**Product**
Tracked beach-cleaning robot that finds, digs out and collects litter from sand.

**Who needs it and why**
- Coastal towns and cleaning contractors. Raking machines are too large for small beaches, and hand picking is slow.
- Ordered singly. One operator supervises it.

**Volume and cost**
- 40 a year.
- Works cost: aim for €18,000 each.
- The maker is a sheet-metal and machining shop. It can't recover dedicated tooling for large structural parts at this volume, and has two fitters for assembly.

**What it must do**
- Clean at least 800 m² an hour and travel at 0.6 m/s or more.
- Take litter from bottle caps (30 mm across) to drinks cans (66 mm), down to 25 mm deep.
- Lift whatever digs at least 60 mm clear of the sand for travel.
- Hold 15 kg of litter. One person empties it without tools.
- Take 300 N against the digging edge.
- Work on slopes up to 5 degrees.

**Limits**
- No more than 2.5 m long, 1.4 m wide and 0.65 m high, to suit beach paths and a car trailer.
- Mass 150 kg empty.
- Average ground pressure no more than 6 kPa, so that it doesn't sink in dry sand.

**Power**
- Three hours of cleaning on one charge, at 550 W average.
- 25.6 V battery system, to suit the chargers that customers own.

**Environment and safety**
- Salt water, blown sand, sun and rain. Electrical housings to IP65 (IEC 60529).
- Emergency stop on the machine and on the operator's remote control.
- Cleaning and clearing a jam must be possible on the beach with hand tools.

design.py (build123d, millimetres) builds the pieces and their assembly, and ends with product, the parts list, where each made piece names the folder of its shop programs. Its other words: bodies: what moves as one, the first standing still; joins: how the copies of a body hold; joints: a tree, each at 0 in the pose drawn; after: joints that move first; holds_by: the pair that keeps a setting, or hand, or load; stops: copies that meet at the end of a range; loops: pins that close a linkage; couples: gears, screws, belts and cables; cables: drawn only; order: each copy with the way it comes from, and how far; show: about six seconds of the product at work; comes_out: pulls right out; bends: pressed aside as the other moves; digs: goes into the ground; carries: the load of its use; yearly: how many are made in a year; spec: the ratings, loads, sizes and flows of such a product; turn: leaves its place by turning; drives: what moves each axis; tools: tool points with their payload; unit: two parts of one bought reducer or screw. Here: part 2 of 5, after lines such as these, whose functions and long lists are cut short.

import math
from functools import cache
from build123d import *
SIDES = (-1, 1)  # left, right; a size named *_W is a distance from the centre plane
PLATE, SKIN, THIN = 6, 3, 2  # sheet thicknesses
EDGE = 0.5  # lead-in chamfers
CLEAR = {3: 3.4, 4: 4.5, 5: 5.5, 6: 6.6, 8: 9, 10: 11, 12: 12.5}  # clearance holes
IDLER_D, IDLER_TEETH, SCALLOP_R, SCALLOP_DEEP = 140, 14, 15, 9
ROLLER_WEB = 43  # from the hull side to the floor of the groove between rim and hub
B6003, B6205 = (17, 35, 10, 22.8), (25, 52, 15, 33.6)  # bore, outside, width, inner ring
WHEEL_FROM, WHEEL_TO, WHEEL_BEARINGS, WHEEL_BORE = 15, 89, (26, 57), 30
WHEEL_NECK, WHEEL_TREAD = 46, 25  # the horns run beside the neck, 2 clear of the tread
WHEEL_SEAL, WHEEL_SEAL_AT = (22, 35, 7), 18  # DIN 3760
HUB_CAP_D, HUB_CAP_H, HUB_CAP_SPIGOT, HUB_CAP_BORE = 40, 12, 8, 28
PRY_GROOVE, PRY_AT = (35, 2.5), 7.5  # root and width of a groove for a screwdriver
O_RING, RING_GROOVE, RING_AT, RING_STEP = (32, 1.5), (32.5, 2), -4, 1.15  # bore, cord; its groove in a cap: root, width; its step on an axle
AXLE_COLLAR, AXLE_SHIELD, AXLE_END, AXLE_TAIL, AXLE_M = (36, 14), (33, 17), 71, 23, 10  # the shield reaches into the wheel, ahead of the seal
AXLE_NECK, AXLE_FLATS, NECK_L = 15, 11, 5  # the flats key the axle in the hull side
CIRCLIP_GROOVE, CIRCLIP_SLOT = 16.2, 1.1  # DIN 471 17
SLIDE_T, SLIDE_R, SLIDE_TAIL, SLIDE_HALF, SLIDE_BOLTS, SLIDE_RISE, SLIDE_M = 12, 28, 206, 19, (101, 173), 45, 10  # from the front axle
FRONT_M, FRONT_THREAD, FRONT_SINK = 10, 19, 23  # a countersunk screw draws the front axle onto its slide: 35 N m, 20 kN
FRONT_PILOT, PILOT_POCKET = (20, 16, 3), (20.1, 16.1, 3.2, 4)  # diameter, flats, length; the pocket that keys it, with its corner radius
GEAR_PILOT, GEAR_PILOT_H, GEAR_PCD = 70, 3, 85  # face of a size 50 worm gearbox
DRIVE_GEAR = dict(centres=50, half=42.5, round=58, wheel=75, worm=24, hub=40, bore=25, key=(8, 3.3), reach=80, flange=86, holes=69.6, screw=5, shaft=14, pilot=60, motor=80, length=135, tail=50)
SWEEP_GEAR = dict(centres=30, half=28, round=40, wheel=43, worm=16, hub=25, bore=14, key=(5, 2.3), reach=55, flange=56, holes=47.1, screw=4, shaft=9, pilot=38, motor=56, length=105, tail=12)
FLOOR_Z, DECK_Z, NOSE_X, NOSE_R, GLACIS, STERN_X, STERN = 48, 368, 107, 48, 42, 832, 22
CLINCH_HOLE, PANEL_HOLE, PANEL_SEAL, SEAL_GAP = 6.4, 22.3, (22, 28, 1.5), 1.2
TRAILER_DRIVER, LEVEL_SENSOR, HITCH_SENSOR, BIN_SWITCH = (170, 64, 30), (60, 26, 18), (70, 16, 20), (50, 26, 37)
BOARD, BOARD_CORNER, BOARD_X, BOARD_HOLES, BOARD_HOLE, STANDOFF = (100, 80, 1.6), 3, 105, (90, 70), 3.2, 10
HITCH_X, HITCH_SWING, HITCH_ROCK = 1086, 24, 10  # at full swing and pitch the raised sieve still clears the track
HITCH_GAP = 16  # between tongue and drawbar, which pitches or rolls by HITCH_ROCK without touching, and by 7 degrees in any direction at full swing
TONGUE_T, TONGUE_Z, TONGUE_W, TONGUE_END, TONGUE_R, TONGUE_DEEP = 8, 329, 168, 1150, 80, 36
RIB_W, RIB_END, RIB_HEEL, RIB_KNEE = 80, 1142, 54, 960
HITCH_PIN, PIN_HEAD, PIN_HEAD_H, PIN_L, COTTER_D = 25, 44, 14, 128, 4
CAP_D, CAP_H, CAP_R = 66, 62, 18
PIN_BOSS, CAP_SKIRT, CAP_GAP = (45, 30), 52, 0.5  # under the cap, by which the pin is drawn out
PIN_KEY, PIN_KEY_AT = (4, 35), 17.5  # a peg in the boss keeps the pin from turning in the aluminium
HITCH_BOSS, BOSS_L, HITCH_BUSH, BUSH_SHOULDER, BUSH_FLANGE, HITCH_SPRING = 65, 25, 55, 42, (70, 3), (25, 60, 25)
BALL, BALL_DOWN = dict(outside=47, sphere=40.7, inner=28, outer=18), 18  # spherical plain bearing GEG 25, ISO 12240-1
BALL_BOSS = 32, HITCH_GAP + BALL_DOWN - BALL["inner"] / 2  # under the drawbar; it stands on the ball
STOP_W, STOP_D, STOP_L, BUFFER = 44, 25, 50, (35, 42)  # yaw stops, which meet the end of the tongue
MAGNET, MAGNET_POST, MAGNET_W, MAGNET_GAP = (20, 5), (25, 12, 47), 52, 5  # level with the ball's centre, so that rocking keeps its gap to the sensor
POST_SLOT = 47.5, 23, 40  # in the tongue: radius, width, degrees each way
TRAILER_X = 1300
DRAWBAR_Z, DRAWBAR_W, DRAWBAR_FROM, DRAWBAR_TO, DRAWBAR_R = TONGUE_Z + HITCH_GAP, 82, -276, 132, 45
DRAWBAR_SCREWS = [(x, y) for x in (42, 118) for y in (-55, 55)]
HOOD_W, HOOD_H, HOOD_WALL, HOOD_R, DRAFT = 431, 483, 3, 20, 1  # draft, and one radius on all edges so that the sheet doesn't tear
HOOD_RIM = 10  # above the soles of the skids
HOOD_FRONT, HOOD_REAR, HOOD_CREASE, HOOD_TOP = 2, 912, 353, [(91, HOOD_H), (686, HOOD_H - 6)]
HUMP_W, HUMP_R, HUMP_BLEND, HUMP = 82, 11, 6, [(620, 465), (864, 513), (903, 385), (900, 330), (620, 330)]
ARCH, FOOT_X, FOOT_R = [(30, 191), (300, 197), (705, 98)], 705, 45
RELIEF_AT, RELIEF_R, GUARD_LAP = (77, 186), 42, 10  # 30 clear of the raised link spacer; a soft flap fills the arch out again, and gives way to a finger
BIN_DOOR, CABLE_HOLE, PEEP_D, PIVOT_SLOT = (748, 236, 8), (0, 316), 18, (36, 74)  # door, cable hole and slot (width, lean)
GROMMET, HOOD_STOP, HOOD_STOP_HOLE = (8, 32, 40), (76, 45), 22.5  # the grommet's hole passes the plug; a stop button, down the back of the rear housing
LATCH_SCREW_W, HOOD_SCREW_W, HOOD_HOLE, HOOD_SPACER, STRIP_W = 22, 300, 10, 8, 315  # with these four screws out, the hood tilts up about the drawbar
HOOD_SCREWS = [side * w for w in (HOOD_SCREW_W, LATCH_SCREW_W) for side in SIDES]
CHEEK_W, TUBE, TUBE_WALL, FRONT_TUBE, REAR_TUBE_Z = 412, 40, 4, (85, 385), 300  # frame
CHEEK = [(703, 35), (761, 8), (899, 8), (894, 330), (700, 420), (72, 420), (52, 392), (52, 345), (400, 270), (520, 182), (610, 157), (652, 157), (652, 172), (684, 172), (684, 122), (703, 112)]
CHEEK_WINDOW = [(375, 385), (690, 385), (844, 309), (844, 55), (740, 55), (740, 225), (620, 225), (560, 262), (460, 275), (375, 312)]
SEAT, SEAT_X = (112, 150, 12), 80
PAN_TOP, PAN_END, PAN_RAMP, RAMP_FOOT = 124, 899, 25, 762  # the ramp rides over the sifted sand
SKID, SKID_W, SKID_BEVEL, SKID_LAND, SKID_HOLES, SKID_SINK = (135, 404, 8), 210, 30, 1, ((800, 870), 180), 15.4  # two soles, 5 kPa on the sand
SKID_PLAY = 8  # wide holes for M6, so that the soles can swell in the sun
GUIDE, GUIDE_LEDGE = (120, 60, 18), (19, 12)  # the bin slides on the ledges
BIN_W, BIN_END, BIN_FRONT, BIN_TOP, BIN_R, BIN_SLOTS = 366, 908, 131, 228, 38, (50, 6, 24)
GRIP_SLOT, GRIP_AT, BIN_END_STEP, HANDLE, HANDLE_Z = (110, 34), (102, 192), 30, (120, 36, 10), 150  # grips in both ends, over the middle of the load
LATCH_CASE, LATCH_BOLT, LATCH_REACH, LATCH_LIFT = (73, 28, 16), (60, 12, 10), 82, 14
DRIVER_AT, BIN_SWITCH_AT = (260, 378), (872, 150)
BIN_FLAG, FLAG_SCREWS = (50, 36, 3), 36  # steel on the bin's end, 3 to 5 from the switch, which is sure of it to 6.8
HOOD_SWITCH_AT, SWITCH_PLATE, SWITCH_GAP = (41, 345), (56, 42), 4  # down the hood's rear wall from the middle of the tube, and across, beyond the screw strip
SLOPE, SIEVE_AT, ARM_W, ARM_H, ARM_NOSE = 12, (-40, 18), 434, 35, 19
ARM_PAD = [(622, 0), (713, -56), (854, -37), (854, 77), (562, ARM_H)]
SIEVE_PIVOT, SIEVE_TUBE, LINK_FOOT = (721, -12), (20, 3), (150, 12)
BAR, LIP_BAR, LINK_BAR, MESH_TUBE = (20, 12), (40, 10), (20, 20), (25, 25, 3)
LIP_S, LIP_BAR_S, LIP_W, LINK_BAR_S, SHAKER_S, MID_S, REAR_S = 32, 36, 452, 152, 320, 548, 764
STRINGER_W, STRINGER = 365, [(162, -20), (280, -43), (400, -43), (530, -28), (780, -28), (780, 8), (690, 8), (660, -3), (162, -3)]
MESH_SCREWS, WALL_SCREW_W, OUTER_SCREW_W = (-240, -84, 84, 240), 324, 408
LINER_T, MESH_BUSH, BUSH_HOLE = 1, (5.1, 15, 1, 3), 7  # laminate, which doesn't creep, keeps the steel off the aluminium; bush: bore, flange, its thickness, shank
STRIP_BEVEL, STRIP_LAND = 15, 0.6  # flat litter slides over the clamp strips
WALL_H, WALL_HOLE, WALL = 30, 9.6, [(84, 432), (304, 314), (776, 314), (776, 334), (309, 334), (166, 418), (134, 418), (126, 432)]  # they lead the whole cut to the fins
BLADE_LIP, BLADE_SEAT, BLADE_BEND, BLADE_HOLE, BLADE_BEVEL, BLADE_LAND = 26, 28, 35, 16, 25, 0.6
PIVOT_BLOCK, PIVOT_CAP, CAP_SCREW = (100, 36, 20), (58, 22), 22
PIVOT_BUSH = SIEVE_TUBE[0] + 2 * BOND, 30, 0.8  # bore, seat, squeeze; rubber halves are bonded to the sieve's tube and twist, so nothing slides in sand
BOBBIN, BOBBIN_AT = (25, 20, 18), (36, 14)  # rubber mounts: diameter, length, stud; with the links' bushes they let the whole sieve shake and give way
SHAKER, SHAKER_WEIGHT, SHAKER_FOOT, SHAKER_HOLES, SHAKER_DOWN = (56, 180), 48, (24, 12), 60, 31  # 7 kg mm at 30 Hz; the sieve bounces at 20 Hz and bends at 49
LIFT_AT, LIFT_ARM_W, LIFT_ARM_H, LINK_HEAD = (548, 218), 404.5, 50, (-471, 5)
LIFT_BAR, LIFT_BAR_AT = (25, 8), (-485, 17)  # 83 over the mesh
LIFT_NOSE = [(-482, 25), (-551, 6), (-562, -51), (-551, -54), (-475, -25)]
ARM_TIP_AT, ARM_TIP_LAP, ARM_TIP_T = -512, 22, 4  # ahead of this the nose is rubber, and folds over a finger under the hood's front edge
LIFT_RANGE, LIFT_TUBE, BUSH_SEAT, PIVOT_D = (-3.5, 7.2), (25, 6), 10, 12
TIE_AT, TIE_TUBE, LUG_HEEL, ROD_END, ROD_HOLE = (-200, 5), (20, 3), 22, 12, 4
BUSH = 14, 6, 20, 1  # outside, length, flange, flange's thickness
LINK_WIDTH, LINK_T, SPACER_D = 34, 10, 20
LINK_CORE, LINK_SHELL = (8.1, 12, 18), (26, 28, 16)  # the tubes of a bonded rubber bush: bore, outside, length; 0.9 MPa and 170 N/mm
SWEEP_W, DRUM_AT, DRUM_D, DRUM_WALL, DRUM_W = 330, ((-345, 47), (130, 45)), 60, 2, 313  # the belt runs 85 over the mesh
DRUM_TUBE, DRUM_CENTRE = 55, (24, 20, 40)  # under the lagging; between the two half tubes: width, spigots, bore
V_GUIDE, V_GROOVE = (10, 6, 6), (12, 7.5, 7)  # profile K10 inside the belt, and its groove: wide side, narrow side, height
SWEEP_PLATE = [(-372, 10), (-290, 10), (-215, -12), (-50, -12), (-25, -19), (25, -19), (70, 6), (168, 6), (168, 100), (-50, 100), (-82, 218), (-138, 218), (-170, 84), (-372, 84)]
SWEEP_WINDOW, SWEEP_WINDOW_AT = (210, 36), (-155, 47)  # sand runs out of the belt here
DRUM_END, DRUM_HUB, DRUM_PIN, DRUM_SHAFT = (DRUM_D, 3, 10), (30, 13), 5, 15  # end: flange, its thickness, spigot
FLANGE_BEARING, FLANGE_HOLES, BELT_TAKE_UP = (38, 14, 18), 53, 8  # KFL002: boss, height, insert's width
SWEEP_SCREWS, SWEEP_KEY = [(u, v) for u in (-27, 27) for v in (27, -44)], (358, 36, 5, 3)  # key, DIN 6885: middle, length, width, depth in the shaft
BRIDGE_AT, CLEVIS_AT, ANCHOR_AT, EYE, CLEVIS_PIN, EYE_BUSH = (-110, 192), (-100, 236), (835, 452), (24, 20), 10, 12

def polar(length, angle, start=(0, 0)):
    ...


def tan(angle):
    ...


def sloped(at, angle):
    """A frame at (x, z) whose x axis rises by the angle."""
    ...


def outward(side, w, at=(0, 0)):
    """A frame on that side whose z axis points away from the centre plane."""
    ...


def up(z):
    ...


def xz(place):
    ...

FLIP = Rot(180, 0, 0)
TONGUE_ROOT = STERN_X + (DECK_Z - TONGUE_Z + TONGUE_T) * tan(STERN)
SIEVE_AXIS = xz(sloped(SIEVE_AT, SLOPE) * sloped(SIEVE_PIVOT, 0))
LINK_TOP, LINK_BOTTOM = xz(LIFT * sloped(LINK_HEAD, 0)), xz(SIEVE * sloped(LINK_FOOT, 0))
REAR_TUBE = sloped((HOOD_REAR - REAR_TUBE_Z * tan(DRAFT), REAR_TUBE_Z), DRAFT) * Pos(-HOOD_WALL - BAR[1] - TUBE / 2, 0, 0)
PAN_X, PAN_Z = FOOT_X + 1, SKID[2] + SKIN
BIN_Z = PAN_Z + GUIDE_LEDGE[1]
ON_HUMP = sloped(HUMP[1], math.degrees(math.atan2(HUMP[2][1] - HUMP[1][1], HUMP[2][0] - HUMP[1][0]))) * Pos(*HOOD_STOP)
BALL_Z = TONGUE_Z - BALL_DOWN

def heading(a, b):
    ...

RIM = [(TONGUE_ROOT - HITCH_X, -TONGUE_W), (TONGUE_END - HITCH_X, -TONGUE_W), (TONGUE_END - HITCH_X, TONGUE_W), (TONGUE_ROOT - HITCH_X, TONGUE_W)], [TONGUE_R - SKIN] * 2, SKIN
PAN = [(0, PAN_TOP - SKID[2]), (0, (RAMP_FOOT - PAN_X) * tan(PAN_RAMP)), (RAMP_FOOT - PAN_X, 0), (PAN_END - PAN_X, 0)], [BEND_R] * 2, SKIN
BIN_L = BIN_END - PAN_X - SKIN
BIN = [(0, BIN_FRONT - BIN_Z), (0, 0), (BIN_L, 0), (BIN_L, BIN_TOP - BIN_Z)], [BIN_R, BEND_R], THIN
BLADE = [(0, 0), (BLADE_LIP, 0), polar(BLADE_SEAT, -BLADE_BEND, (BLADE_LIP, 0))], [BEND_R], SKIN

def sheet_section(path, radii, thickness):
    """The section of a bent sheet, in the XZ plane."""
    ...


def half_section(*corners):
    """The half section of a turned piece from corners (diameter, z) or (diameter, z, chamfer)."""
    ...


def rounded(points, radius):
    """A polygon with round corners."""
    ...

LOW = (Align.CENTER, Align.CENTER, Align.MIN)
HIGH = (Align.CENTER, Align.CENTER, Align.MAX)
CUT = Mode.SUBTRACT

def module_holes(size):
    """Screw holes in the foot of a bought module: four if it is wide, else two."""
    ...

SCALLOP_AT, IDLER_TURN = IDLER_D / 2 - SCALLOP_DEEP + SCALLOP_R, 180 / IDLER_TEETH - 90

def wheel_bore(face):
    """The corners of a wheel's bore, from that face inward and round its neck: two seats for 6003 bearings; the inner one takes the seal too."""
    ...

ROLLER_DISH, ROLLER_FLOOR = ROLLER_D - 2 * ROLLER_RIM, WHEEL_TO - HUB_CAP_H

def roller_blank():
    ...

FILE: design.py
def make_roller():
    with BuildPart() as roller:
        add(roller_blank())
        with BuildSketch(Plane.XY.offset(ROLLER_FLOOR)):
            Circle(ROLLER_DISH / 2)
            Circle(WHEEL_NECK / 2, mode=CUT)
        extrude(amount=ROLLER_WEB - ROLLER_FLOOR, mode=CUT)
    return roller.part


def make_idler():
    floor, recess = WHEEL_TO - HUB_CAP_H, HUB_CAP_D + 4
    with BuildPart() as idler:
        revolve(half_section((IDLER_D, WHEEL_TREAD, 2), (IDLER_D, WHEEL_TO), (recess, WHEEL_TO), (recess, floor), *wheel_bore(floor)), Axis.Z)
        with PolarLocations(SCALLOP_AT, IDLER_TEETH, IDLER_TURN):
            Hole(SCALLOP_R)
    return idler.part


def make_hub_cap():
    spigot = B6003[1]
    with BuildPart() as cap:
        revolve(half_section((0, 0), (HUB_CAP_BORE, 0), (HUB_CAP_BORE, -HUB_CAP_SPIGOT), (spigot, -HUB_CAP_SPIGOT, EDGE), (spigot, 0), (HUB_CAP_D, 0, 1), (HUB_CAP_D, HUB_CAP_H, EDGE), (0, HUB_CAP_H)), Axis.Z)
        with BuildSketch(Plane.XZ):
            with Locations((RING_GROOVE[0] / 2, RING_AT)):
                Rectangle(THIN, RING_GROOVE[1], align=(Align.MIN, Align.CENTER))
            with Locations((PRY_GROOVE[0] / 2, PRY_AT)):
                Rectangle(SKIN, PRY_GROOVE[1], align=(Align.MIN, Align.CENTER))
        revolve(axis=Axis.Z, mode=CUT)
    return cap.part


CIRCLIP_AT = WHEEL_BEARINGS[1] + B6003[2] + 0.1


def axle_corners():
    """From the collar outward: shield, land for the seal, journal and circlip groove."""
    journal, land = B6003[0] - 0.01, WHEEL_SEAL[0]
    return ((*AXLE_COLLAR, EDGE), (AXLE_SHIELD[0], AXLE_COLLAR[1]), (*AXLE_SHIELD, EDGE), (land, AXLE_SHIELD[1]), (land, WHEEL_BEARINGS[0], 0.8), (journal, WHEEL_BEARINGS[0]), (journal, CIRCLIP_AT),
            (CIRCLIP_GROOVE, CIRCLIP_AT), (CIRCLIP_GROOVE, CIRCLIP_AT + CIRCLIP_SLOT), (journal, CIRCLIP_AT + CIRCLIP_SLOT), (journal, AXLE_END, 0.8), (0, AXLE_END))


def make_stub_axle():
    with BuildPart() as axle:
        revolve(half_section((0, -AXLE_TAIL), (AXLE_M, -AXLE_TAIL, 1), (AXLE_M, -NECK_L), (AXLE_NECK, -NECK_L, EDGE), (AXLE_NECK, 0),
                             (O_RING[0], 0), (O_RING[0], RING_STEP), (AXLE_COLLAR[0], RING_STEP, 0.2), *axle_corners()), Axis.Z)
        with GridLocations(0, AXLE_FLATS + 4, 1, 2):
            Box(AXLE_NECK, 4, NECK_L, align=HIGH, mode=CUT)
    return axle.part


def make_front_axle():
    d, flats, length = FRONT_PILOT
    with BuildPart() as axle:
        revolve(half_section((0, SLIDE_T - length), (d, SLIDE_T - length, EDGE), (d, SLIDE_T), (AXLE_COLLAR[0], SLIDE_T, 0.2), *axle_corners()), Axis.Z)
        with Locations(up(SLIDE_T)), GridLocations(0, flats + 4, 1, 2):
            Box(d, 4, length, align=HIGH, mode=CUT)
        with Locations(up(SLIDE_T - length) * FLIP):
            Hole(FRONT_M / 2, FRONT_THREAD)
    return axle.part


# Hitch

HITCH_SENSOR_W = MAGNET_W + MAGNET_GAP + HITCH_SENSOR[1] / 2
HITCH_SENSOR_SCREWS = [(x, HITCH_SENSOR_W) for x, y in module_holes(HITCH_SENSOR)]


def make_tongue():
    """The tractor's tongue, about the pin."""
    with BuildPart() as tongue:
        with BuildSketch() as outline:
            Polygon(*RIM[0], align=None)
            fillet(outline.vertices().group_by(Axis.X)[-1], TONGUE_R)
            Circle(HITCH_BUSH / 2, mode=CUT)
            SlotArc(Edge.make_circle(POST_SLOT[0], start_angle=90 - POST_SLOT[2], end_angle=90 + POST_SLOT[2]), POST_SLOT[1], mode=CUT)
            with Locations(*HITCH_SENSOR_SCREWS):
                Circle(4 / 2, mode=CUT)
        extrude(amount=TONGUE_T)
    return tongue.part


def make_tongue_rim():
    height, root = TONGUE_DEEP - TONGUE_T, RIM[0][0][0]
    with BuildPart() as rim:
        extrude(sheet_section(*RIM), amount=height / 2, both=True)
        with BuildSketch():
            Polygon((root, height / 2), (root, -height / 2), (root + height * tan(STERN), -height / 2), align=None)
        extrude(amount=TONGUE_W, both=True, mode=CUT)
    return rim.part


RIB_L = RIB_END - TONGUE_ROOT


def make_tongue_rib():
    low = TONGUE_T - TONGUE_DEEP
    with BuildPart() as rib:
        with BuildSketch():
            Polygon((0, 0), (RIB_HEEL * tan(STERN), -RIB_HEEL), (RIB_KNEE - TONGUE_ROOT, low), (RIB_L, low), (RIB_L, 0), align=None)
        extrude(amount=PLATE)
    return rib.part


def make_hitch_boss():
    with BuildPart() as boss:
        revolve(half_section((HITCH_BUSH, 0), (HITCH_BOSS, 0), (HITCH_BOSS, BOSS_L), (HITCH_BUSH, BOSS_L)), Axis.Z)
    return boss.part


BALL_SEAT = -BALL_DOWN - BALL["outer"] / 2


def make_hitch_bush():
    """The seat of the spherical bearing; its flange lies on the tongue."""
    d, low, seat = HITCH_BUSH - 0.4, -TONGUE_T - BOSS_L, BALL["outside"] - 0.08
    with BuildPart() as bush:
        revolve(half_section((BUSH_SHOULDER, low), (d, low, 1), (d, 0), (BUSH_FLANGE[0], 0), (*BUSH_FLANGE, 1), (seat, BUSH_FLANGE[1], 1), (seat, BALL_SEAT), (BUSH_SHOULDER, BALL_SEAT)), Axis.Z)
    return bush.part


SPRING_AT = -PIN_BOSS[1] - 2 * TONGUE_T - HITCH_GAP - BOSS_L + 0.5 - HITCH_SPRING[2]
COTTER_AT = SPRING_AT - 5 - COTTER_D / 2


def make_hitch_pin():
    """The head is knurled for the cap, and drawn plain."""
    shank = HITCH_PIN - 0.1
    with BuildPart() as pin:
        revolve(half_section((0, -PIN_L), (shank, -PIN_L, 3), (shank, 0), (PIN_HEAD, 0, EDGE), (PIN_HEAD, PIN_HEAD_H, 1), (0, PIN_HEAD_H)), Axis.Z)
        with Locations(Plane.XZ * Pos(0, COTTER_AT)):
            Hole(COTTER_D / 2 + 0.1)
        with Locations((PIN_KEY_AT, 0, PIN_HEAD_H)):
            Hole(CLEAR[PIN_KEY[0]] / 2, PIN_HEAD_H)
    return pin.part


CAP_SEAT = PIN_BOSS[1] - CAP_GAP


def make_pin_cap():
    bore, floor = PIN_HEAD - 0.08, CAP_SEAT + PIN_HEAD_H
    with BuildPart() as cap:
        revolve(half_section((0, floor), (bore, floor), (bore, CAP_SEAT, EDGE), (CAP_SKIRT, CAP_SEAT), (CAP_SKIRT, 0, EDGE), (CAP_D, 0), (CAP_D, CAP_H), (0, CAP_H)), Axis.Z)
        fillet(cap.edges().sort_by(Axis.Z)[-1], CAP_R)
    return cap.part


def make_pin_boss():
    with BuildPart() as boss:
        Cylinder(PIN_BOSS[0] / 2, PIN_BOSS[1], align=LOW)
        Hole(HITCH_PIN / 2)
        with Locations((PIN_KEY_AT, 0)):
            Hole(PIN_KEY[0] / 2)
    return boss.part


def make_ball_boss():
    with BuildPart() as boss:
        Cylinder(BALL_BOSS[0] / 2, BALL_BOSS[1], align=HIGH)
        Hole(HITCH_PIN / 2)
    return boss.part


MAGNET_POCKET, ON_POST = (MAGNET[0] + 0.25, MAGNET[1] + 0.2), outward(1, MAGNET_POST[1] / 2, (0, BALL_Z - DRAWBAR_Z))


def make_magnet_post():
    """It hangs from the drawbar through a slot in the tongue."""
    with BuildPart() as post:
        Box(*MAGNET_POST, align=HIGH)
        with Locations(ON_POST):
            Hole(MAGNET_POCKET[0] / 2, MAGNET_POCKET[1])
    return post.part


def make_drawbar():
    """The trailer's tongue."""
    with BuildPart() as drawbar:
        with BuildSketch() as outline:
            with Locations((DRAWBAR_FROM, 0)):
                Rectangle(DRAWBAR_TO - DRAWBAR_FROM, 2 * DRAWBAR_W, align=(Align.MIN, Align.CENTER))
            fillet(outline.vertices().group_by(Axis.X)[0], DRAWBAR_R)
            fillet(outline.vertices().group_by(Axis.X)[-1], 8)
            with Locations((HITCH_X - TRAILER_X, 0)):
                Circle(HITCH_PIN / 2, mode=CUT)
            with Locations(*DRAWBAR_SCREWS):
                Circle(CLEAR[8] / 2, mode=CUT)
        extrude(amount=TONGUE_T)
    return drawbar.part


def make_stop_stud():
    with BuildPart() as stud:
        Cylinder(STOP_D / 2, STOP_L, align=HIGH)
    return stud.part


# Trailer frame and hood

DRIVER_SCREWS = [(DRIVER_AT[0] + x, DRIVER_AT[1] + y) for x, y in module_holes(TRAILER_DRIVER)]
SWITCH_SCREWS = [(BIN_SWITCH_AT[0] + x, BIN_SWITCH_AT[1] + y) for x, y in module_holes(BIN_SWITCH)]
BLOCK_SCREWS = [(SIEVE_AXIS[0] + side * BOBBIN_AT[0], SIEVE_AXIS[1] + BOBBIN_AT[1]) for side in SIDES]


def make_cheek():
    """The notch round the sieve's tube ends the travel of the rubber mounts."""
    with BuildPart() as cheek:
        with BuildSketch():
            add(rounded(CHEEK, 6))
            add(rounded(CHEEK_WINDOW, 20), mode=CUT)
            with Locations(LIFT_AT):
                Circle(CLEAR[8] / 2, mode=CUT)
            with Locations(*BLOCK_SCREWS):
                Circle(CLEAR[6] / 2, mode=CUT)
            with Locations(*DRIVER_SCREWS, *SWITCH_SCREWS):
                Circle(4 / 2, mode=CUT)
            with Locations(FRONT_TUBE, xz(REAR_TUBE)):
                Circle(4, mode=CUT)  # vents of the welded tubes
        extrude(amount=PLATE)
    return cheek.part


def square_tube(half_length):
    """Tube 40 x 40 x 4 along y."""
    with BuildPart() as tube:
        with BuildSketch(Plane.XZ):
            Rectangle(TUBE, TUBE)
            Rectangle(TUBE - 2 * TUBE_WALL, TUBE - 2 * TUBE_WALL, mode=CUT)
        extrude(amount=half_length, both=True)
    return tube.part


def round_tube(d, wall, half_length):
    """Round tube along z."""
    with BuildPart() as tube:
        with BuildSketch():
            Circle(d / 2)
            Circle(d / 2 - wall, mode=CUT)
        extrude(amount=half_length, both=True)
    return tube.part


def make_front_tube():
    return square_tube(CHEEK_W)


LEVEL_SCREWS = [(0, x) for x, y in module_holes(LEVEL_SENSOR)]


def make_rear_tube():
    with BuildPart() as tube:
        add(square_tube(CHEEK_W))
        with Locations(*(Pos(x, y, -TUBE / 2) * FLIP for x, y in LEVEL_SCREWS)):
            Hole(4 / 2, TUBE_WALL + 1)
    return tube.part


def make_drawbar_seat():
    with BuildPart() as seat:
        with BuildSketch():
            RectangleRounded(*SEAT[:2], 6)
            with Locations(*((x - SEAT_X, y) for x, y in DRAWBAR_SCREWS)):
                Circle(8 / 2, mode=CUT)
        extrude(amount=SEAT[2])
    return seat.part


def eye_plate(eye, *heel):
    """A clevis lug that stands on a square tube, from the middle of the tube's top."""
    with BuildPart() as lug:
        with BuildSketch():
            lean = heading((0, 0), eye)
            with Locations(eye):
                Circle(EYE[0] / 2)
            Polygon(*heel, (TUBE / 2 - 4, 0), polar(EYE[0] / 2, lean - 90, eye), polar(EYE[0] / 2, lean + 90, eye), align=None)
            with Locations(eye):
                Circle(CLEVIS_PIN / 2 + 0.15, mode=CUT)
        extrude(amount=PLATE)
    return lug.part


def make_anchor_lug():
    front, low = -TUBE / 2, 4 - TUBE
    return eye_plate(xz((REAR_TUBE * up(TUBE / 2)).inverse() * sloped(ANCHOR_AT, 0)), (front - LUG_HEEL, 0), (front - 6, low), (front, low), (front, 0))


def make_clevis_lug():
    return eye_plate((CLEVIS_AT[0] - BRIDGE_AT[0], CLEVIS_AT[1] - BRIDGE_AT[1] - TUBE / 2), (2 - TUBE / 2, 0))


SKID_SCREWS = [(x, side * (SKID_W + way * SKID_HOLES[1])) for way in SIDES for side in SIDES for x in SKID_HOLES[0]]  # the inner ones first


def make_skid_pan():
    with BuildPart() as pan:
        extrude(sheet_section(*PAN), amount=CHEEK_W, both=True)
        with BuildSketch():
            with Locations(*((x - PAN_X, y) for x, y in SKID_SCREWS)):
                Circle(SKID_PLAY / 2)
        extrude(amount=SKIN, mode=CUT)
    return pan.part


SKID_SECTION = [(-SKID[0], SKID[2]), (-SKID[0], SKID[2] - SKID_LAND), ((SKID[2] - SKID_LAND) / tan(SKID_BEVEL) - SKID[0], 0), (0, 0), (0, SKID[2])]
SKID_SINKS = [Pos(x - PAN_END, side * SKID_HOLES[1]) * FLIP for x in SKID_HOLES[0] for side in SIDES]


def make_skid():
    """From its rear edge; the bevel goes on from the pan's ramp."""
    with BuildPart() as skid:
        with BuildSketch(Plane.XZ):
            Polygon(*SKID_SECTION, align=None)
        extrude(amount=SKID[1] / 2, both=True)
        with Locations(*SKID_SINKS):
            CounterSinkHole(CLEAR[6] / 2, SKID_SINK / 2, counter_sink_angle=90)
    return skid.part


GUIDE_SECTION = [(0, 0), (GUIDE[1], 0), (GUIDE[1], GUIDE[2]), (GUIDE_LEDGE[0], GUIDE[2]), GUIDE_LEDGE, (0, GUIDE_LEDGE[1])]
GUIDE_W = BIN_W + THIN + 1 - GUIDE_LEDGE[0]
GUIDE_HOLES = [Pos(side * (SKID_HOLES[0][1] - SKID_HOLES[0][0]) / 2, SKID_W + SKID_HOLES[1] - GUIDE_W, GUIDE[2]) for side in SIDES]


def make_bin_guide():
    with BuildPart() as guide:
        with BuildSketch(Plane.YZ):
            Polygon(*GUIDE_SECTION, align=None)
        extrude(amount=GUIDE[0] / 2, both=True)
        with Locations(*GUIDE_HOLES):
            Hole(CLEAR[6] / 2)
    return guide.part


def drafted_box(profile, half_width, radius, inset):
    """A side profile between two drafted walls, with round edges."""
    with BuildPart() as body:
        with BuildSketch(Plane.XZ):
            Polygon(*profile[::-1], align=None)
            if inset:
                offset(amount=-inset, kind=Kind.INTERSECTION)
        extrude(amount=half_width + 20, both=True)
        with BuildSketch(Plane.YZ):
            Polygon(*((side * (half_width - inset - z * tan(DRAFT)), z) for side, z in ((-1, -50), (1, -50), (1, 600), (-1, 600))), align=None)
        extrude(amount=1000, mode=Mode.INTERSECT)
        low = body.part.bounding_box().min.Z
        fillet([e for e in body.edges() if e.center().Z > low + 1], radius - inset)
    return body.part


@cache
def hood_body(inset=0):
    """Hood and rear housing as a solid; with an inset, the room inside."""
    lean = [z * tan(DRAFT) for z in (-20, HOOD_CREASE)]
    profile = [(HOOD_FRONT + lean[0], -20), (HOOD_FRONT + lean[1], HOOD_CREASE), *HOOD_TOP, (HOOD_REAR - lean[1], HOOD_CREASE + 2), (HOOD_REAR - lean[0], -20)]
    with BuildPart() as body:
        add(drafted_box(profile, HOOD_W, HOOD_R, inset))
        add(drafted_box(HUMP, HUMP_W + HOOD_H * tan(DRAFT), HUMP_R, inset))
        fillet(body.edges(Select.NEW), HUMP_BLEND + inset)
    return body.part


def arch_cut(relief=True):
    """What is trimmed off each side of the hood."""
    with BuildSketch() as cut:
        with BuildLine():
            ThreePointArc(*ARCH)
            Polyline(ARCH[2], (FOOT_X, -30), (-30, -30), (-30, ARCH[0][1]), ARCH[0])
        make_face()
        fillet(cut.vertices().sort_by_distance((*ARCH[2], 0))[0], FOOT_R)
        with Locations(polar(-40, PIVOT_SLOT[1], SIEVE_AXIS)):
            SlotCenterToCenter(80, PIVOT_SLOT[0], rotation=PIVOT_SLOT[1])
        if relief:
            with Locations(RELIEF_AT):
                Circle(RELIEF_R)
    return cut.sketch


def make_finger_guard():
    """Bonded inside the hood, behind the relief."""
    with BuildPart() as guard:
        with BuildSketch():
            with Locations(RELIEF_AT):
                Circle(RELIEF_R + GUARD_LAP)
            add(arch_cut(relief=False), mode=CUT)
        extrude(amount=THIN)
    return guard.part


DRAWBAR_SLOT = 2 * DRAWBAR_W + 12, TONGUE_T + 2
SLOT_Z = DRAWBAR_Z + TONGUE_T - DRAWBAR_SLOT[1] / 2  # the front of the hood rests on the drawbar


def make_hood():
    with BuildPart() as hood:
        add(hood_body())
        add(hood_body(HOOD_WALL), mode=CUT)
        split(bisect_by=Plane.XY.offset(HOOD_RIM))
        with BuildSketch(Plane.XZ):
            add(arch_cut())
            with Locations(LIFT_AT):
                Circle(PEEP_D / 2)
        extrude(amount=HOOD_W + 5, both=True, mode=CUT)
        with BuildSketch(Plane.YZ):
            with Locations((0, SLOT_Z)):
                SlotOverall(*DRAWBAR_SLOT)
            with Locations(CABLE_HOLE):
                Circle(GROMMET[1] / 2)
        extrude(amount=30, mode=CUT)
        with BuildSketch(Plane.YZ.offset(HOOD_REAR + 1)):
            RectangleRounded(BIN_DOOR[0], 2 * BIN_DOOR[1], BIN_DOOR[2])
            with Locations(*((y, REAR_TUBE_Z) for y in HOOD_SCREWS)):
                Circle(HOOD_HOLE / 2)
        extrude(amount=-15, mode=CUT)
        with Locations(ON_HUMP):
            Hole(HOOD_STOP_HOLE / 2, 2 * HOOD_WALL)
    return hood.part


def make_bin():
    with BuildPart() as trough:
        extrude(sheet_section(*BIN), amount=BIN_W, both=True)
        with BuildSketch():
            with Locations((BIN_L / 2 + 8, 0)), GridLocations(BIN_SLOTS[0] + 14, 28, 2, BIN_SLOTS[2]):
                SlotOverall(*BIN_SLOTS[:2])
        extrude(amount=THIN, mode=CUT)
        with BuildSketch(Plane.YZ.offset(BIN_L)):
            with Locations((0, HANDLE_Z - BIN_Z)), GridLocations(HANDLE[0], 0, 2, 1):
                Circle(CLEAR[5] / 2)
        extrude(amount=-THIN, mode=CUT)
    return trough.part


FLAG_AT = BIN_SWITCH_AT[0] - PAN_X - SKIN, BIN_SWITCH_AT[1] - BIN_Z


def make_bin_end():
    front, rear = BIN[0][0], BIN[0][-1]
    with BuildPart() as end:
        with BuildSketch() as outline:
            Polygon(*BIN[0], (BIN_END_STEP, rear[1]), (BIN_END_STEP, front[1]), align=None)
            for corner, radius in zip(BIN[0][1:3], BIN[1]):
                fillet(outline.vertices().sort_by_distance((*corner, 0))[0], radius + THIN)
            with Locations((GRIP_AT[0], GRIP_AT[1] - BIN_Z)):
                SlotOverall(*GRIP_SLOT, mode=CUT)
            with Locations(FLAG_AT), GridLocations(FLAG_SCREWS, 0, 2, 1):
                Circle(CLEAR[4] / 2, mode=CUT)
        extrude(amount=THIN)
    return end.part


def make_bin_flag():
    with BuildPart() as flag:
        with BuildSketch():
            RectangleRounded(*BIN_FLAG[:2], 3)
            with GridLocations(FLAG_SCREWS, 0, 2, 1):
                Circle(4 / 2, mode=CUT)
        extrude(amount=BIN_FLAG[2])
    return flag.part


def make_hood_flag():
    """Bonded inside the hood's rear wall, for the hood's switch."""
    with BuildPart() as flag:
        with BuildSketch():
            RectangleRounded(*BIN_FLAG[:2], 3)
        extrude(amount=BIN_FLAG[2])
    return flag.part


def make_switch_plate():
    """It hangs from the rear tube and carries the hood's switch."""
    with BuildPart() as plate:
        with BuildSketch():
            Rectangle(*SWITCH_PLATE)
            with Locations(*module_holes(BIN_SWITCH)):
                Circle(4 / 2, mode=CUT)
        extrude(amount=PLATE)
    return plate.part


# Sieve

def make_sieve_arm():
    with BuildPart() as arm:
        with BuildSketch() as outline:
            Polygon((ARM_NOSE, 0), *ARM_PAD, (ARM_NOSE, ARM_H), align=None)
            fillet(outline.vertices().group_by(Axis.X)[-1], 3)
            with Locations((ARM_NOSE, ARM_H / 2)):
                Circle(ARM_H / 2)
            with Locations(LINK_FOOT):
                Circle(CLEAR[8] / 2 - 0.3, mode=CUT)
        extrude(amount=PLATE)
    return arm.part


def make_stringer():
    with BuildPart() as stringer:
        with BuildSketch():
            Polygon(*STRINGER, align=None)
            with Locations(SIEVE_PIVOT):
                Circle(SIEVE_TUBE[0] / 2 + 0.2, mode=CUT)
        extrude(amount=PLATE)
    return stringer.part


def cross_bar(section, half_length, holes, d=BUSH_HOLE, off=0):
    """A bar (width, height) or tube (width, height, wall) along y, hanging from z = 0, with a row of holes."""
    width, high, *wall = section
    with BuildPart() as bar:
        with BuildSketch(Plane.XZ), Locations((0, -high / 2)):
            Rectangle(width, high)
            if wall:
                Rectangle(width - 2 * wall[0], high - 2 * wall[0], mode=CUT)
        extrude(amount=half_length, both=True)
        with Locations(*((off, y) for y in holes)):
            Hole(d / 2)
    return bar.part


SHAKER_TUBE = TUBE, TUBE, TUBE_WALL
OUTER_HOLES = [side * OUTER_SCREW_W for side in SIDES]
LIP_HOLES, TUBE_HOLES = [*MESH_SCREWS, *OUTER_HOLES], [*MESH_SCREWS, -WALL_SCREW_W, WALL_SCREW_W]


def make_lip_bar():
    return cross_bar(LIP_BAR, LIP_W, LIP_HOLES, off=LIP_S - LIP_BAR_S)


def make_link_bar():
    return cross_bar(LINK_BAR, ARM_W + PLATE, OUTER_HOLES)


def make_mesh_bar():
    return cross_bar(MESH_TUBE, STRINGER_W, TUBE_HOLES)


SHAKER_BOLTS = [Pos(TUBE / 2, side * SHAKER_HOLES, -SHAKER_DOWN) * Rot(0, 90, 0) for side in SIDES]


def make_shaker_bar():
    with BuildPart() as bar:
        add(cross_bar(SHAKER_TUBE, STRINGER_W, TUBE_HOLES))
        with Locations(*SHAKER_BOLTS):
            Hole(CLEAR[8] / 2)
    return bar.part


def mesh_strip(width, half_length, holes, thickness, off=0):
    """A strip along y that lies over or under the mesh."""
    with BuildPart() as strip:
        with BuildSketch():
            RectangleRounded(width, 2 * half_length, 2)
            with Locations(*((off, y) for y in holes)):
                Circle(CLEAR[5] / 2 + 0.25, mode=CUT)
        extrude(amount=thickness)
    return strip.part


def make_lip_liner():
    return mesh_strip(LIP_BAR[0], ARM_W - 5, LIP_HOLES, LINER_T, LIP_S - LIP_BAR_S)


def make_link_liner():
    return mesh_strip(LINK_BAR[0], ARM_W - 5, OUTER_HOLES, LINER_T)


def make_tube_liner():
    return mesh_strip(MESH_TUBE[0], STRINGER_W - 5, TUBE_HOLES, LINER_T)


WALL_SCREWS = [(LINK_BAR_S, OUTER_SCREW_W), *((s, WALL_SCREW_W) for s in (MID_S, REAR_S, SHAKER_S))]


def make_side_wall():
    with BuildPart() as wall:
        with BuildSketch() as outline:
            Polygon(*WALL, align=None)
            for corner, radius in ((0, 1), (1, 20), (4, 20), (6, 8)):
                fillet(outline.vertices().sort_by_distance((*WALL[corner], 0))[0], radius)
            with Locations(*WALL_SCREWS):
                Circle(WALL_HOLE / 2, mode=CUT)
        extrude(amount=WALL_H)
    return wall.part


def make_screw_strip():
    """On the rear tube, for the screws of hood and latch."""
    return cross_bar(BAR, STRIP_W, HOOD_SCREWS, 6)


def make_sieve_tube():
    return round_tube(*SIEVE_TUBE, ARM_W)


ON_BLADE_SEAT = sloped((BLADE_LIP, 0), -BLADE_BEND) * Pos(BLADE_HOLE, 0, 0)


def make_blade():
    with BuildPart() as blade:
        extrude(sheet_section(*BLADE), amount=ARM_W - 1, both=True)
        with BuildSketch(Plane(ON_BLADE_SEAT)):
            with Locations(*((0, y) for y in LIP_HOLES)):
                Circle(CLEAR[5] / 2 + 0.25)
        extrude(amount=SKIN, mode=CUT)
        with BuildSketch(Plane.XZ):
            Polygon((0, BLADE_LAND), ((SKIN - BLADE_LAND) / tan(BLADE_BEVEL), SKIN), (0, SKIN), align=None)
        extrude(amount=ARM_W, both=True, mode=CUT)
    return blade.part


CLAMP_W = WALL[1][1] - 2

def clamp_blank():
    return mesh_strip(MESH_TUBE[0], CLAMP_W, MESH_SCREWS, THIN)


def make_clamp_strip():
    front = -MESH_TUBE[0] / 2
    with BuildPart() as strip:
        add(clamp_blank())
        with BuildSketch(Plane.XZ):
            Polygon((front, STRIP_LAND), (front + (THIN - STRIP_LAND) / tan(STRIP_BEVEL), THIN), (front, THIN), align=None)
        extrude(amount=ARM_W, both=True, mode=CUT)
    return strip.part


def half_bearing(length, height):
    """One half of the sieve's pivot, from its split face."""
    with BuildSketch() as half:
        Rectangle(length, height, align=(Align.CENTER, Align.MIN))
        Circle(PIVOT_BUSH[1] / 2, mode=CUT)
    return half.sketch


def make_pivot_block():
    with BuildPart() as block:
        extrude(half_bearing(*PIVOT_BLOCK[:2]), amount=PIVOT_BLOCK[2])
        with Locations(*((side * BOBBIN_AT[0], BOBBIN_AT[1]) for side in SIDES)):
            Hole(6 / 2)
        with Locations(*(Plane.XZ * Pos(side * CAP_SCREW, PIVOT_BLOCK[2] / 2) for side in SIDES)):
            Hole(5 / 2)
    return block.part


def make_pivot_cap():
    with BuildPart() as cap:
        extrude(half_bearing(*PIVOT_CAP), amount=PIVOT_BLOCK[2])
        with Locations(*(Plane.XZ * Pos(side * CAP_SCREW, PIVOT_BLOCK[2] / 2) for side in SIDES)):
            Hole(CLEAR[5] / 2)
    return cap.part


# Lift frame and sweeper

def lift_outline():
    with BuildSketch() as outline:
        Polygon((0, LIFT_ARM_H / 2), *LIFT_NOSE, (0, -LIFT_ARM_H / 2), align=None)
        fillet([v for v in outline.vertices() if v.X < 0], 4)
        Circle(LIFT_ARM_H / 2)
    return outline.sketch


def make_lift_arm():
    with BuildPart() as arm:
        with BuildSketch():
            add(lift_outline())
            Circle(LIFT_TUBE[0] / 2 + 0.2, mode=CUT)
            with Locations((ARM_TIP_AT, 0)):
                Rectangle(100, 200, align=(Align.MAX, Align.CENTER), mode=CUT)
        extrude(amount=PLATE)
    return arm.part


def make_arm_tip():
    """Bonded to the outside of the lift arm."""
    with BuildPart() as tip:
        with BuildSketch():
            add(lift_outline())
            with Locations((ARM_TIP_AT + ARM_TIP_LAP, 0)):
                Rectangle(100, 200, align=(Align.MAX, Align.CENTER), mode=Mode.INTERSECT)
        extrude(amount=ARM_TIP_T)
    return tip.part


GEARBOX_TAPS = [(DRUM_AT[1][0] - u, DRUM_AT[1][1] - v) for u, v in SWEEP_SCREWS]
SWEEP_TAPS = GEARBOX_TAPS + [(DRUM_AT[1][0], DRUM_AT[1][1] + side * FLANGE_HOLES / 2) for side in SIDES]


def make_sweeper_plate():
    with BuildPart() as plate:
        with BuildSketch():
            add(rounded(SWEEP_PLATE, 5))
            Circle(LIFT_TUBE[0] / 2 + 0.2, mode=CUT)
            with Locations(DRUM_AT[0]):
                SlotCenterToCenter(2 * BELT_TAKE_UP, DRUM_SHAFT + 3, mode=CUT)
                with GridLocations(0, FLANGE_HOLES, 1, 2):
                    SlotCenterToCenter(2 * BELT_TAKE_UP, CLEAR[6], mode=CUT)
            with Locations(DRUM_AT[1]):
                Circle(DRUM_SHAFT / 2 + 1.5, mode=CUT)
            with Locations(SWEEP_WINDOW_AT):
                SlotOverall(*SWEEP_WINDOW, mode=CUT)
            with Locations(*SWEEP_TAPS):
                Circle(6 / 2, mode=CUT)
            with Locations(BRIDGE_AT):
                Circle(4, mode=CUT)  # vent of the welded tube
        extrude(amount=PLATE)
    return plate.part


LIFT_TUBE_HALF = (LIFT_ARM_W + PLATE - SWEEP_W) / 2


def make_lift_tube():
    """One on each side, from the sweeper plate to the lift arm; the fins pass between them."""
    with BuildPart() as tube:
        add(round_tube(*LIFT_TUBE, LIFT_TUBE_HALF))
        with Locations(up(LIFT_TUBE_HALF)):
            Hole(BUSH[0] / 2, BUSH_SEAT)
    return tube.part


TIE_L = LIFT_ARM_W - SWEEP_W - PLATE


def make_arm_tie():
    return round_tube(*TIE_TUBE, TIE_L / 2)


def make_bridge_tube():
    return square_tube(SWEEP_W)


def make_lift_bar():
    with BuildPart() as bar:
        Box(LIFT_BAR[0], 2 * LIFT_ARM_W, LIFT_BAR[1])
    return bar.part


ROD_THREAD, ROD_L = 20, CHEEK_W - SWEEP_W + ROD_END


def make_pivot_rod():
    """From the cheek inward; a bar through the cross hole holds it while its screw is tightened."""
    with BuildPart() as rod:
        Cylinder(PIVOT_D / 2, ROD_L, align=HIGH)
        Hole(8 / 2, ROD_THREAD)
        with Locations(Plane.XZ * Pos(0, ROD_END / 2 - ROD_L)):
            Hole(ROD_HOLE / 2)
    return rod.part


LINK_L = math.dist(LINK_TOP, LINK_BOTTOM)


def make_link():
    with BuildPart() as link:
        with BuildSketch():
            SlotCenterPoint((LINK_L / 2, 0), (0, 0), LINK_WIDTH)
            with Locations((0, 0), (LINK_L, 0)):
                Circle(LINK_SHELL[1] / 2, mode=CUT)
        extrude(amount=LINK_T)
    return link.part


SPACER_L, SPACER_THREAD = ARM_W - LIFT_ARM_W, 23


def make_link_spacer():
    """Welded to the lift arm."""
    with BuildPart() as spacer:
        Cylinder(SPACER_D / 2, SPACER_L, align=HIGH)
        Hole(8 / 2, SPACER_THREAD)
    return spacer.part


DRUM_HALF, DRUM_SPIGOT = DRUM_W - DRUM_CENTRE[0] / 2, DRUM_TUBE - 2 * DRUM_WALL - 0.2


def make_drum_tube():
    """One half of a drum."""
    return round_tube(DRUM_TUBE, DRUM_WALL, DRUM_HALF / 2)


def make_drum_centre():
    """It joins the two halves; the belt's guide runs in its groove."""
    width, spigot, bore = DRUM_CENTRE
    mouth, floor, deep = V_GROOVE
    half = [(DRUM_D - 2 * deep, floor / 2), (DRUM_D, mouth / 2), (DRUM_D, width / 2), (DRUM_SPIGOT, width / 2), (DRUM_SPIGOT, width / 2 + spigot, 1), (bore, width / 2 + spigot)]
    with BuildPart() as centre:
        revolve(half_section(*half, *((d, -z, *edge) for d, z, *edge in half[::-1])), Axis.Z)
    return centre.part


DRUM_PIN_AT = DRUM_END[1] + DRUM_HUB[1] / 2


def make_drum_end():
    spigot, bore, top = DRUM_SPIGOT, DRUM_SHAFT, DRUM_END[1] + DRUM_HUB[1]
    with BuildPart() as end:
        revolve(half_section((bore, -DRUM_END[2], EDGE), (spigot, -DRUM_END[2], 1), (spigot, 0), (DRUM_END[0], 0, EDGE), (DRUM_END[0], DRUM_END[1], EDGE), (DRUM_HUB[0], DRUM_END[1]),
                             (DRUM_HUB[0], top, EDGE), (bore, top, EDGE)), Axis.Z)
        with Locations(Plane.YZ * Pos(0, DRUM_PIN_AT)):
            Hole(DRUM_PIN / 2)
    return end.part


DRUM_GROUND, GEAR_SEAT = DRUM_SHAFT - 0.04, SWEEP_GEAR["bore"] - 0.02
DRUM_SHAFT_W = SWEEP_W + PLATE + FLANGE_BEARING[2] + 2
DRIVE_END_W, KEY_FLOOR = SWEEP_W + PLATE + 2 * SWEEP_GEAR["half"], SWEEP_GEAR["bore"] / 2 - SWEEP_KEY[3]


def drum_shaft(end):
    """One cross pin holds the drum; its other end is free to slide."""
    with BuildPart() as shaft:
        with Locations(up(-DRUM_SHAFT_W)):
            Cylinder(DRUM_GROUND / 2, DRUM_SHAFT_W + end, align=LOW)
        with Locations(Plane.YZ * Pos(0, DRUM_W + DRUM_PIN_AT)):
            Hole(DRUM_PIN / 2)
    return shaft.part


def make_lower_drum_shaft():
    return drum_shaft(DRUM_SHAFT_W)


def make_upper_drum_shaft():
    with BuildPart() as shaft:
        add(drum_shaft(SWEEP_W + PLATE))
        with Locations(up(DRIVE_END_W)):
            Cylinder(GEAR_SEAT / 2, 2 * SWEEP_GEAR["half"], align=HIGH)
        with BuildSketch(Plane.YZ.offset(KEY_FLOOR)):
            with Locations((0, SWEEP_KEY[0])):
                SlotOverall(*SWEEP_KEY[1:3], rotation=90)
        extrude(amount=SWEEP_KEY[2], mode=CUT)
    return shaft.part


# Bought: standard parts

HEADS = {"ISO4762": {3: (5.5, 3, 2.5), 4: (7, 4, 3), 5: (8.5, 5, 4), 6: (10, 6, 5), 8: (13, 8, 6)}, "ISO7380": {4: (7.6, 2.2, 2.5), 5: (9.5, 2.75, 3), 6: (10.5, 3.3, 4), 8: (14, 4.4, 5)},
         "ISO10642": {6: (13.44, 3.72, 4), 10: (22.4, 6.2, 6)}, "ISO4017": {8: (13, 5.3, 0), 10: (16, 6.4, 0)}, "ISO4026": {4: (0, 0, 2)}}  # across, high, key
NUTS = {"ISO4032": {8: (13, 6.8, 6.8)}, "ISO7040": {5: (8, 4.7, 6.2), 6: (10, 5.2, 7), 8: (13, 6.8, 9.2), 10: (16, 8.4, 11.4)}}  # across flats, hexagon, overall
WASHERS = {8: (8.4, 16, 1.6), 10: (10.5, 20, 2)}  # ISO 7089
WIDE_WASHERS = {5: (5.3, 15, 1.2), 6: (6.4, 18, 1.6), 10: (10.5, 30, 2.5), 24: (25, 72, 5)}  # ISO 7093
LINK_WASHER = 9, 28, 3  # ISO 7094; it overlaps the bush's outer tube, and keeps the link on if the rubber tears
BONDED_SEALS = {8: (8.7, 14, 1)}


@cache
def make_screw(standard, d, length):
    across, high, key = HEADS[standard][d]
    head = {"ISO4762": [(d, 0), (across, 0), (across, high, d / 10), (0, high)], "ISO7380": [(d, 0), (across, 0), (across, high / 6), (0.85 * across, high / 2), (0.45 * across, high), (0, high)],
            "ISO10642": [(d, -high), (across, 0), (0, 0)]}.get(standard, [(d, 0), (0, 0)])
    with BuildPart() as screw:
        revolve(half_section((0, -length), (d, -length, 0.12 * min(d, 5)), *head), Axis.Z)
        with BuildSketch(Plane.XY.offset(head[-1][1])):
            RegularPolygon((key or across) / 2, 6, major_radius=False)
        extrude(amount=-0.45 * d if key else high, mode=CUT if key else Mode.ADD)
    return screw.part


@cache
def make_nut(standard, d):
    across, hexagon, high = NUTS[standard][d]
    with BuildPart() as nut:
        with BuildSketch():
            RegularPolygon(across / 2, 6, major_radius=False)
        extrude(amount=hexagon)
        Cylinder(0.46 * across, high, align=LOW)
        Hole(d / 2)
    return nut.part


@cache
def make_ring(bore, outside, high):
    """Washers, seals, bearing rings and sleeves."""
    with BuildPart() as ring:
        Cylinder(outside / 2, high, align=LOW)
        Hole(bore / 2)
    return ring.part


def make_inner_ring(bearing):
    return make_ring(bearing[0], bearing[3], bearing[2])


def make_outer_ring(bearing):
    return make_ring(bearing[3] + 0.2, bearing[1], bearing[2])


def make_clip(groove, outside, gap):
    with BuildPart() as clip:
        add(make_ring(groove, outside, 1))
        Box(outside, gap, 3, align=(Align.MIN, Align.CENTER, Align.CENTER), mode=CUT)
    return clip.part


def make_clinch_nut():
    with BuildPart() as nut:
        revolve(half_section((5, -1.4), (CLINCH_HOLE + 0.04, -1.4), (CLINCH_HOLE + 0.04, 0), (7.9, 0), (7.9, 10, 1), (0, 10), (0, 8), (5, 8)), Axis.Z)
    return nut.part


def make_o_ring(bore, cord):
    with BuildPart() as ring:
        Torus((bore + cord) / 2, cord / 2)
    return ring.part


def make_key(width, high, length):
    with BuildPart() as key:
        with BuildSketch(Plane.YZ):
            SlotOverall(length, width, rotation=90)
        extrude(amount=high)
    return key.part


def make_bush(tight=0.06):
    d, length, flange, thickness = BUSH
    with BuildPart() as bush:
        revolve(half_section((PIVOT_D + 0.06, -length), (d + tight, -length, 0.3), (d + tight, 0), (flange, 0), (flange, thickness), (PIVOT_D + 0.06, thickness)), Axis.Z)
    return bush.part


def make_pivot_bush():
    """One half, as it is before block and cap squeeze it."""
    bore, seat, squeeze = PIVOT_BUSH
    with BuildPart() as half:
        add(make_ring(bore, seat + squeeze, PIVOT_BLOCK[2]))
        split(bisect_by=Plane.ZX)
    return half.part


def make_mesh_bush():
    bore, flange, thickness, shank = MESH_BUSH
    with BuildPart() as bush:
        revolve(half_section((bore, -shank), (BUSH_HOLE - 0.2, -shank), (BUSH_HOLE - 0.2, 0), (flange, 0), (flange, thickness), (bore, thickness)), Axis.Z)
    return bush.part


def make_bobbin():
    d, length, stud = BOBBIN
    with BuildPart() as bobbin:
        revolve(half_section((0, -stud), (6, -stud, EDGE), (6, 0), (d, 0), (d, length), (6, length), (6, length - 8), (0, length - 8)), Axis.Z)
    return bobbin.part


def make_ball():
    with BuildPart() as ball:
        Sphere(BALL["sphere"] / 2)
        Cylinder(BALL["outside"] / 2, BALL["inner"], mode=Mode.INTERSECT)
        Hole(HITCH_PIN / 2)
    return ball.part


def make_ball_race():
    with BuildPart() as race:
        Cylinder(BALL["outside"] / 2, BALL["outer"])
        Sphere(BALL["sphere"] / 2 + 0.05, mode=CUT)
    return race.part


def make_grommet():
    """It is slit on one side, to go round the cable; drawn closed."""
    cable, hole, flange = GROMMET
    with BuildPart() as grommet:
        revolve(half_section((cable, -HOOD_WALL - 2), (hole + 3, -HOOD_WALL - 2, 1), (hole + 3, -HOOD_WALL), (hole, -HOOD_WALL), (hole, 0), (flange, 0), (flange, 3, 1), (cable, 3)), Axis.Z)
    return grommet.part


def make_handle():
    span, high, d = HANDLE
    with BuildPart() as handle:
        with BuildLine(Plane.YZ) as bow:
            FilletPolyline((-span / 2, 0), (-span / 2, high), (span / 2, high), (span / 2, 0), radius=1.2 * d)
        with BuildSketch(), Locations((0, -span / 2)):
            Circle(d / 2)
        sweep(path=bow.line)
        with Locations(*(Pos(0, side * span / 2) * FLIP for side in SIDES)):
            Hole(5 / 2, 10)
    return handle.part


LATCH_HEAD, LATCH_FOOT_T, LATCH_KNOB, KNOB_AT = 15, 3, (8, 22), 42


def make_bin_latch():
    """The case, about its screws; x points down. Its spring, and the catch that holds the bolt up, are not drawn."""
    length, width, high = LATCH_CASE
    first = LATCH_REACH - LATCH_BOLT[0] - LATCH_LIFT
    with BuildPart() as case:
        with BuildSketch():
            RectangleRounded(2 * LATCH_HEAD, 2 * LATCH_SCREW_W + 16, 4)
            with GridLocations(0, 2 * LATCH_SCREW_W, 1, 2):
                Circle(CLEAR[6] / 2, mode=CUT)
        extrude(amount=LATCH_FOOT_T)
        with Locations((length / 2 - LATCH_HEAD, 0)):
            Box(length, width, high, align=LOW)
        with Locations((first - 1, 0, 0.9)):
            Box(length, LATCH_BOLT[1] + 0.2, LATCH_BOLT[2] + 0.2, align=(Align.MIN, Align.CENTER, Align.MIN), mode=CUT)
        with BuildSketch(Plane.XY.offset(high)), Locations((KNOB_AT - LATCH_LIFT / 2, 0)):
            Rectangle(LATCH_LIFT + LATCH_KNOB[0], LATCH_KNOB[0] + 0.4)
        extrude(amount=-high / 2, mode=CUT)
    return case.part


def make_latch_bolt():
    """The bin's rear wall lifts it by its bevel."""
    length, width, high = LATCH_BOLT
    with BuildPart() as bolt:
        with BuildSketch(Plane.XZ):
            Polygon((LATCH_REACH - length, 1), (LATCH_REACH, 1), (LATCH_REACH, 1.5), (LATCH_REACH - high - 1, high + 1), (LATCH_REACH - length, high + 1), align=None)
        extrude(amount=width / 2, both=True)
        with Locations((KNOB_AT, 0, high + 1)):
            Cylinder(LATCH_KNOB[0] / 2, LATCH_KNOB[1], align=LOW)
    return bolt.part


CLEVIS_W = EYE[1] / 2 + 0.5


def make_clevis_pin():
    grip = 2 * (CLEVIS_W + PLATE) + 0.4
    with BuildPart() as pin:
        revolve(half_section((0, -grip - 4), (CLEVIS_PIN, -grip - 4, 0.8), (CLEVIS_PIN, -grip - 1.05), (8, -grip - 1.05), (8, -grip), (CLEVIS_PIN, -grip), (CLEVIS_PIN, 0), (15, 0), (15, 3, EDGE), (0, 3)), Axis.Z)
    return pin.part


def make_spring_cotter():
    """Its straight leg lies along y; the other leg wraps round the hitch pin."""
    wrap = (HITCH_PIN - 0.1 + COTTER_D) / 2
    with BuildPart() as cotter:
        with BuildLine() as wire:
            FilletPolyline((0, -22), (0, 44), (14, 44), (14, 30), (6, wrap), (wrap, 6), (wrap, -6), (7, 1 - wrap), (10, -24), radius=COTTER_D)
        with BuildSketch(Plane.XZ.offset(22)):
            Circle(COTTER_D / 2)
        sweep(path=wire.line)
    return cotter.part


def make_spring_pin(d, length):
    return round_tube(d + 0.06, d / 5, length / 2)


def make_magnet():
    with BuildPart() as magnet:
        Cylinder(MAGNET[0] / 2, MAGNET[1], align=LOW)
    return magnet.part


def make_standoff():
    with BuildPart() as standoff:
        with BuildSketch():
            RegularPolygon(5.5 / 2, 6, major_radius=False)
        extrude(amount=STANDOFF)
        Cylinder(3 / 2, 6, align=HIGH)
        with Locations(up(STANDOFF)):
            Hole(3 / 2, 7)
    return standoff.part


def make_gland():
    with BuildPart() as gland:
        revolve(half_section((10, -8), (16, -8), (16, 0), (15.2, 0), (15.2, 5.5), (21.2, 5.5), (21.2, 20), (15.2, 25), (10, 25)), Axis.Z)
        with BuildSketch():
            RegularPolygon(19 / 2, 6, major_radius=False)
            Circle(5, mode=CUT)
        extrude(amount=3.5)
    return gland.part


@cache
def make_lock_nut(d):
    with BuildPart() as nut:
        with BuildSketch():
            RegularPolygon(d / 2 + 3, 6, major_radius=False)
            Circle(d / 2, mode=CUT)
        extrude(amount=4)
    return nut.part


# Bought: drives

def keyed_bore(d, width, deep):
    with BuildSketch() as bore:
        Circle(d / 2)
        Rectangle(d / 2 + deep, width, align=(Align.MIN, Align.CENTER))
    return bore.sketch


def worm_axis(gear):
    """The motor's face on a gearbox whose output is z and whose worm runs along x."""
    return Pos(gear["reach"], -gear["centres"], 0) * Rot(0, 90, 0)


def motor_holes(gear):
    return [(x * gear["holes"] / 2, y * gear["holes"] / 2) for x in SIDES for y in SIDES]


def gear_case(gear):
    with BuildPart() as case:
        with BuildSketch():
            Circle(gear["round"])
            RectangleRounded(2 * gear["round"], gear["centres"] + gear["worm"] + 10, 6, align=(Align.CENTER, Align.MAX))
        extrude(amount=gear["half"], both=True)
        with Locations(worm_axis(gear)):
            Box(gear["flange"], gear["flange"], 12, align=HIGH)
            Cylinder(gear["worm"], gear["reach"] - gear["round"] + 1, align=HIGH)
            Hole(gear["worm"] / 2 + 0.1, gear["reach"] + gear["round"] - 8)
            Hole(gear["pilot"] / 2, 3)
            with Locations(*motor_holes(gear)):
                Hole(gear["screw"] / 2, 12)
        Cylinder(gear["wheel"] / 2 + 1, gear["worm"] - 2, mode=CUT)
    return case.part


def make_drive_gearbox():
    gear = DRIVE_GEAR
    with BuildPart() as case:
        add(gear_case(gear))
        with Locations(up(gear["half"]), up(-gear["half"]) * FLIP):
            Cylinder(GEAR_PILOT / 2 - 0.03, GEAR_PILOT_H, align=LOW)
        Hole(gear["hub"] / 2 + 0.1)
        with Locations(up(gear["half"]), up(-gear["half"]) * FLIP), PolarLocations(GEAR_PCD / 2, 4, 45):
            Hole(8 / 2, 14)
    return case.part
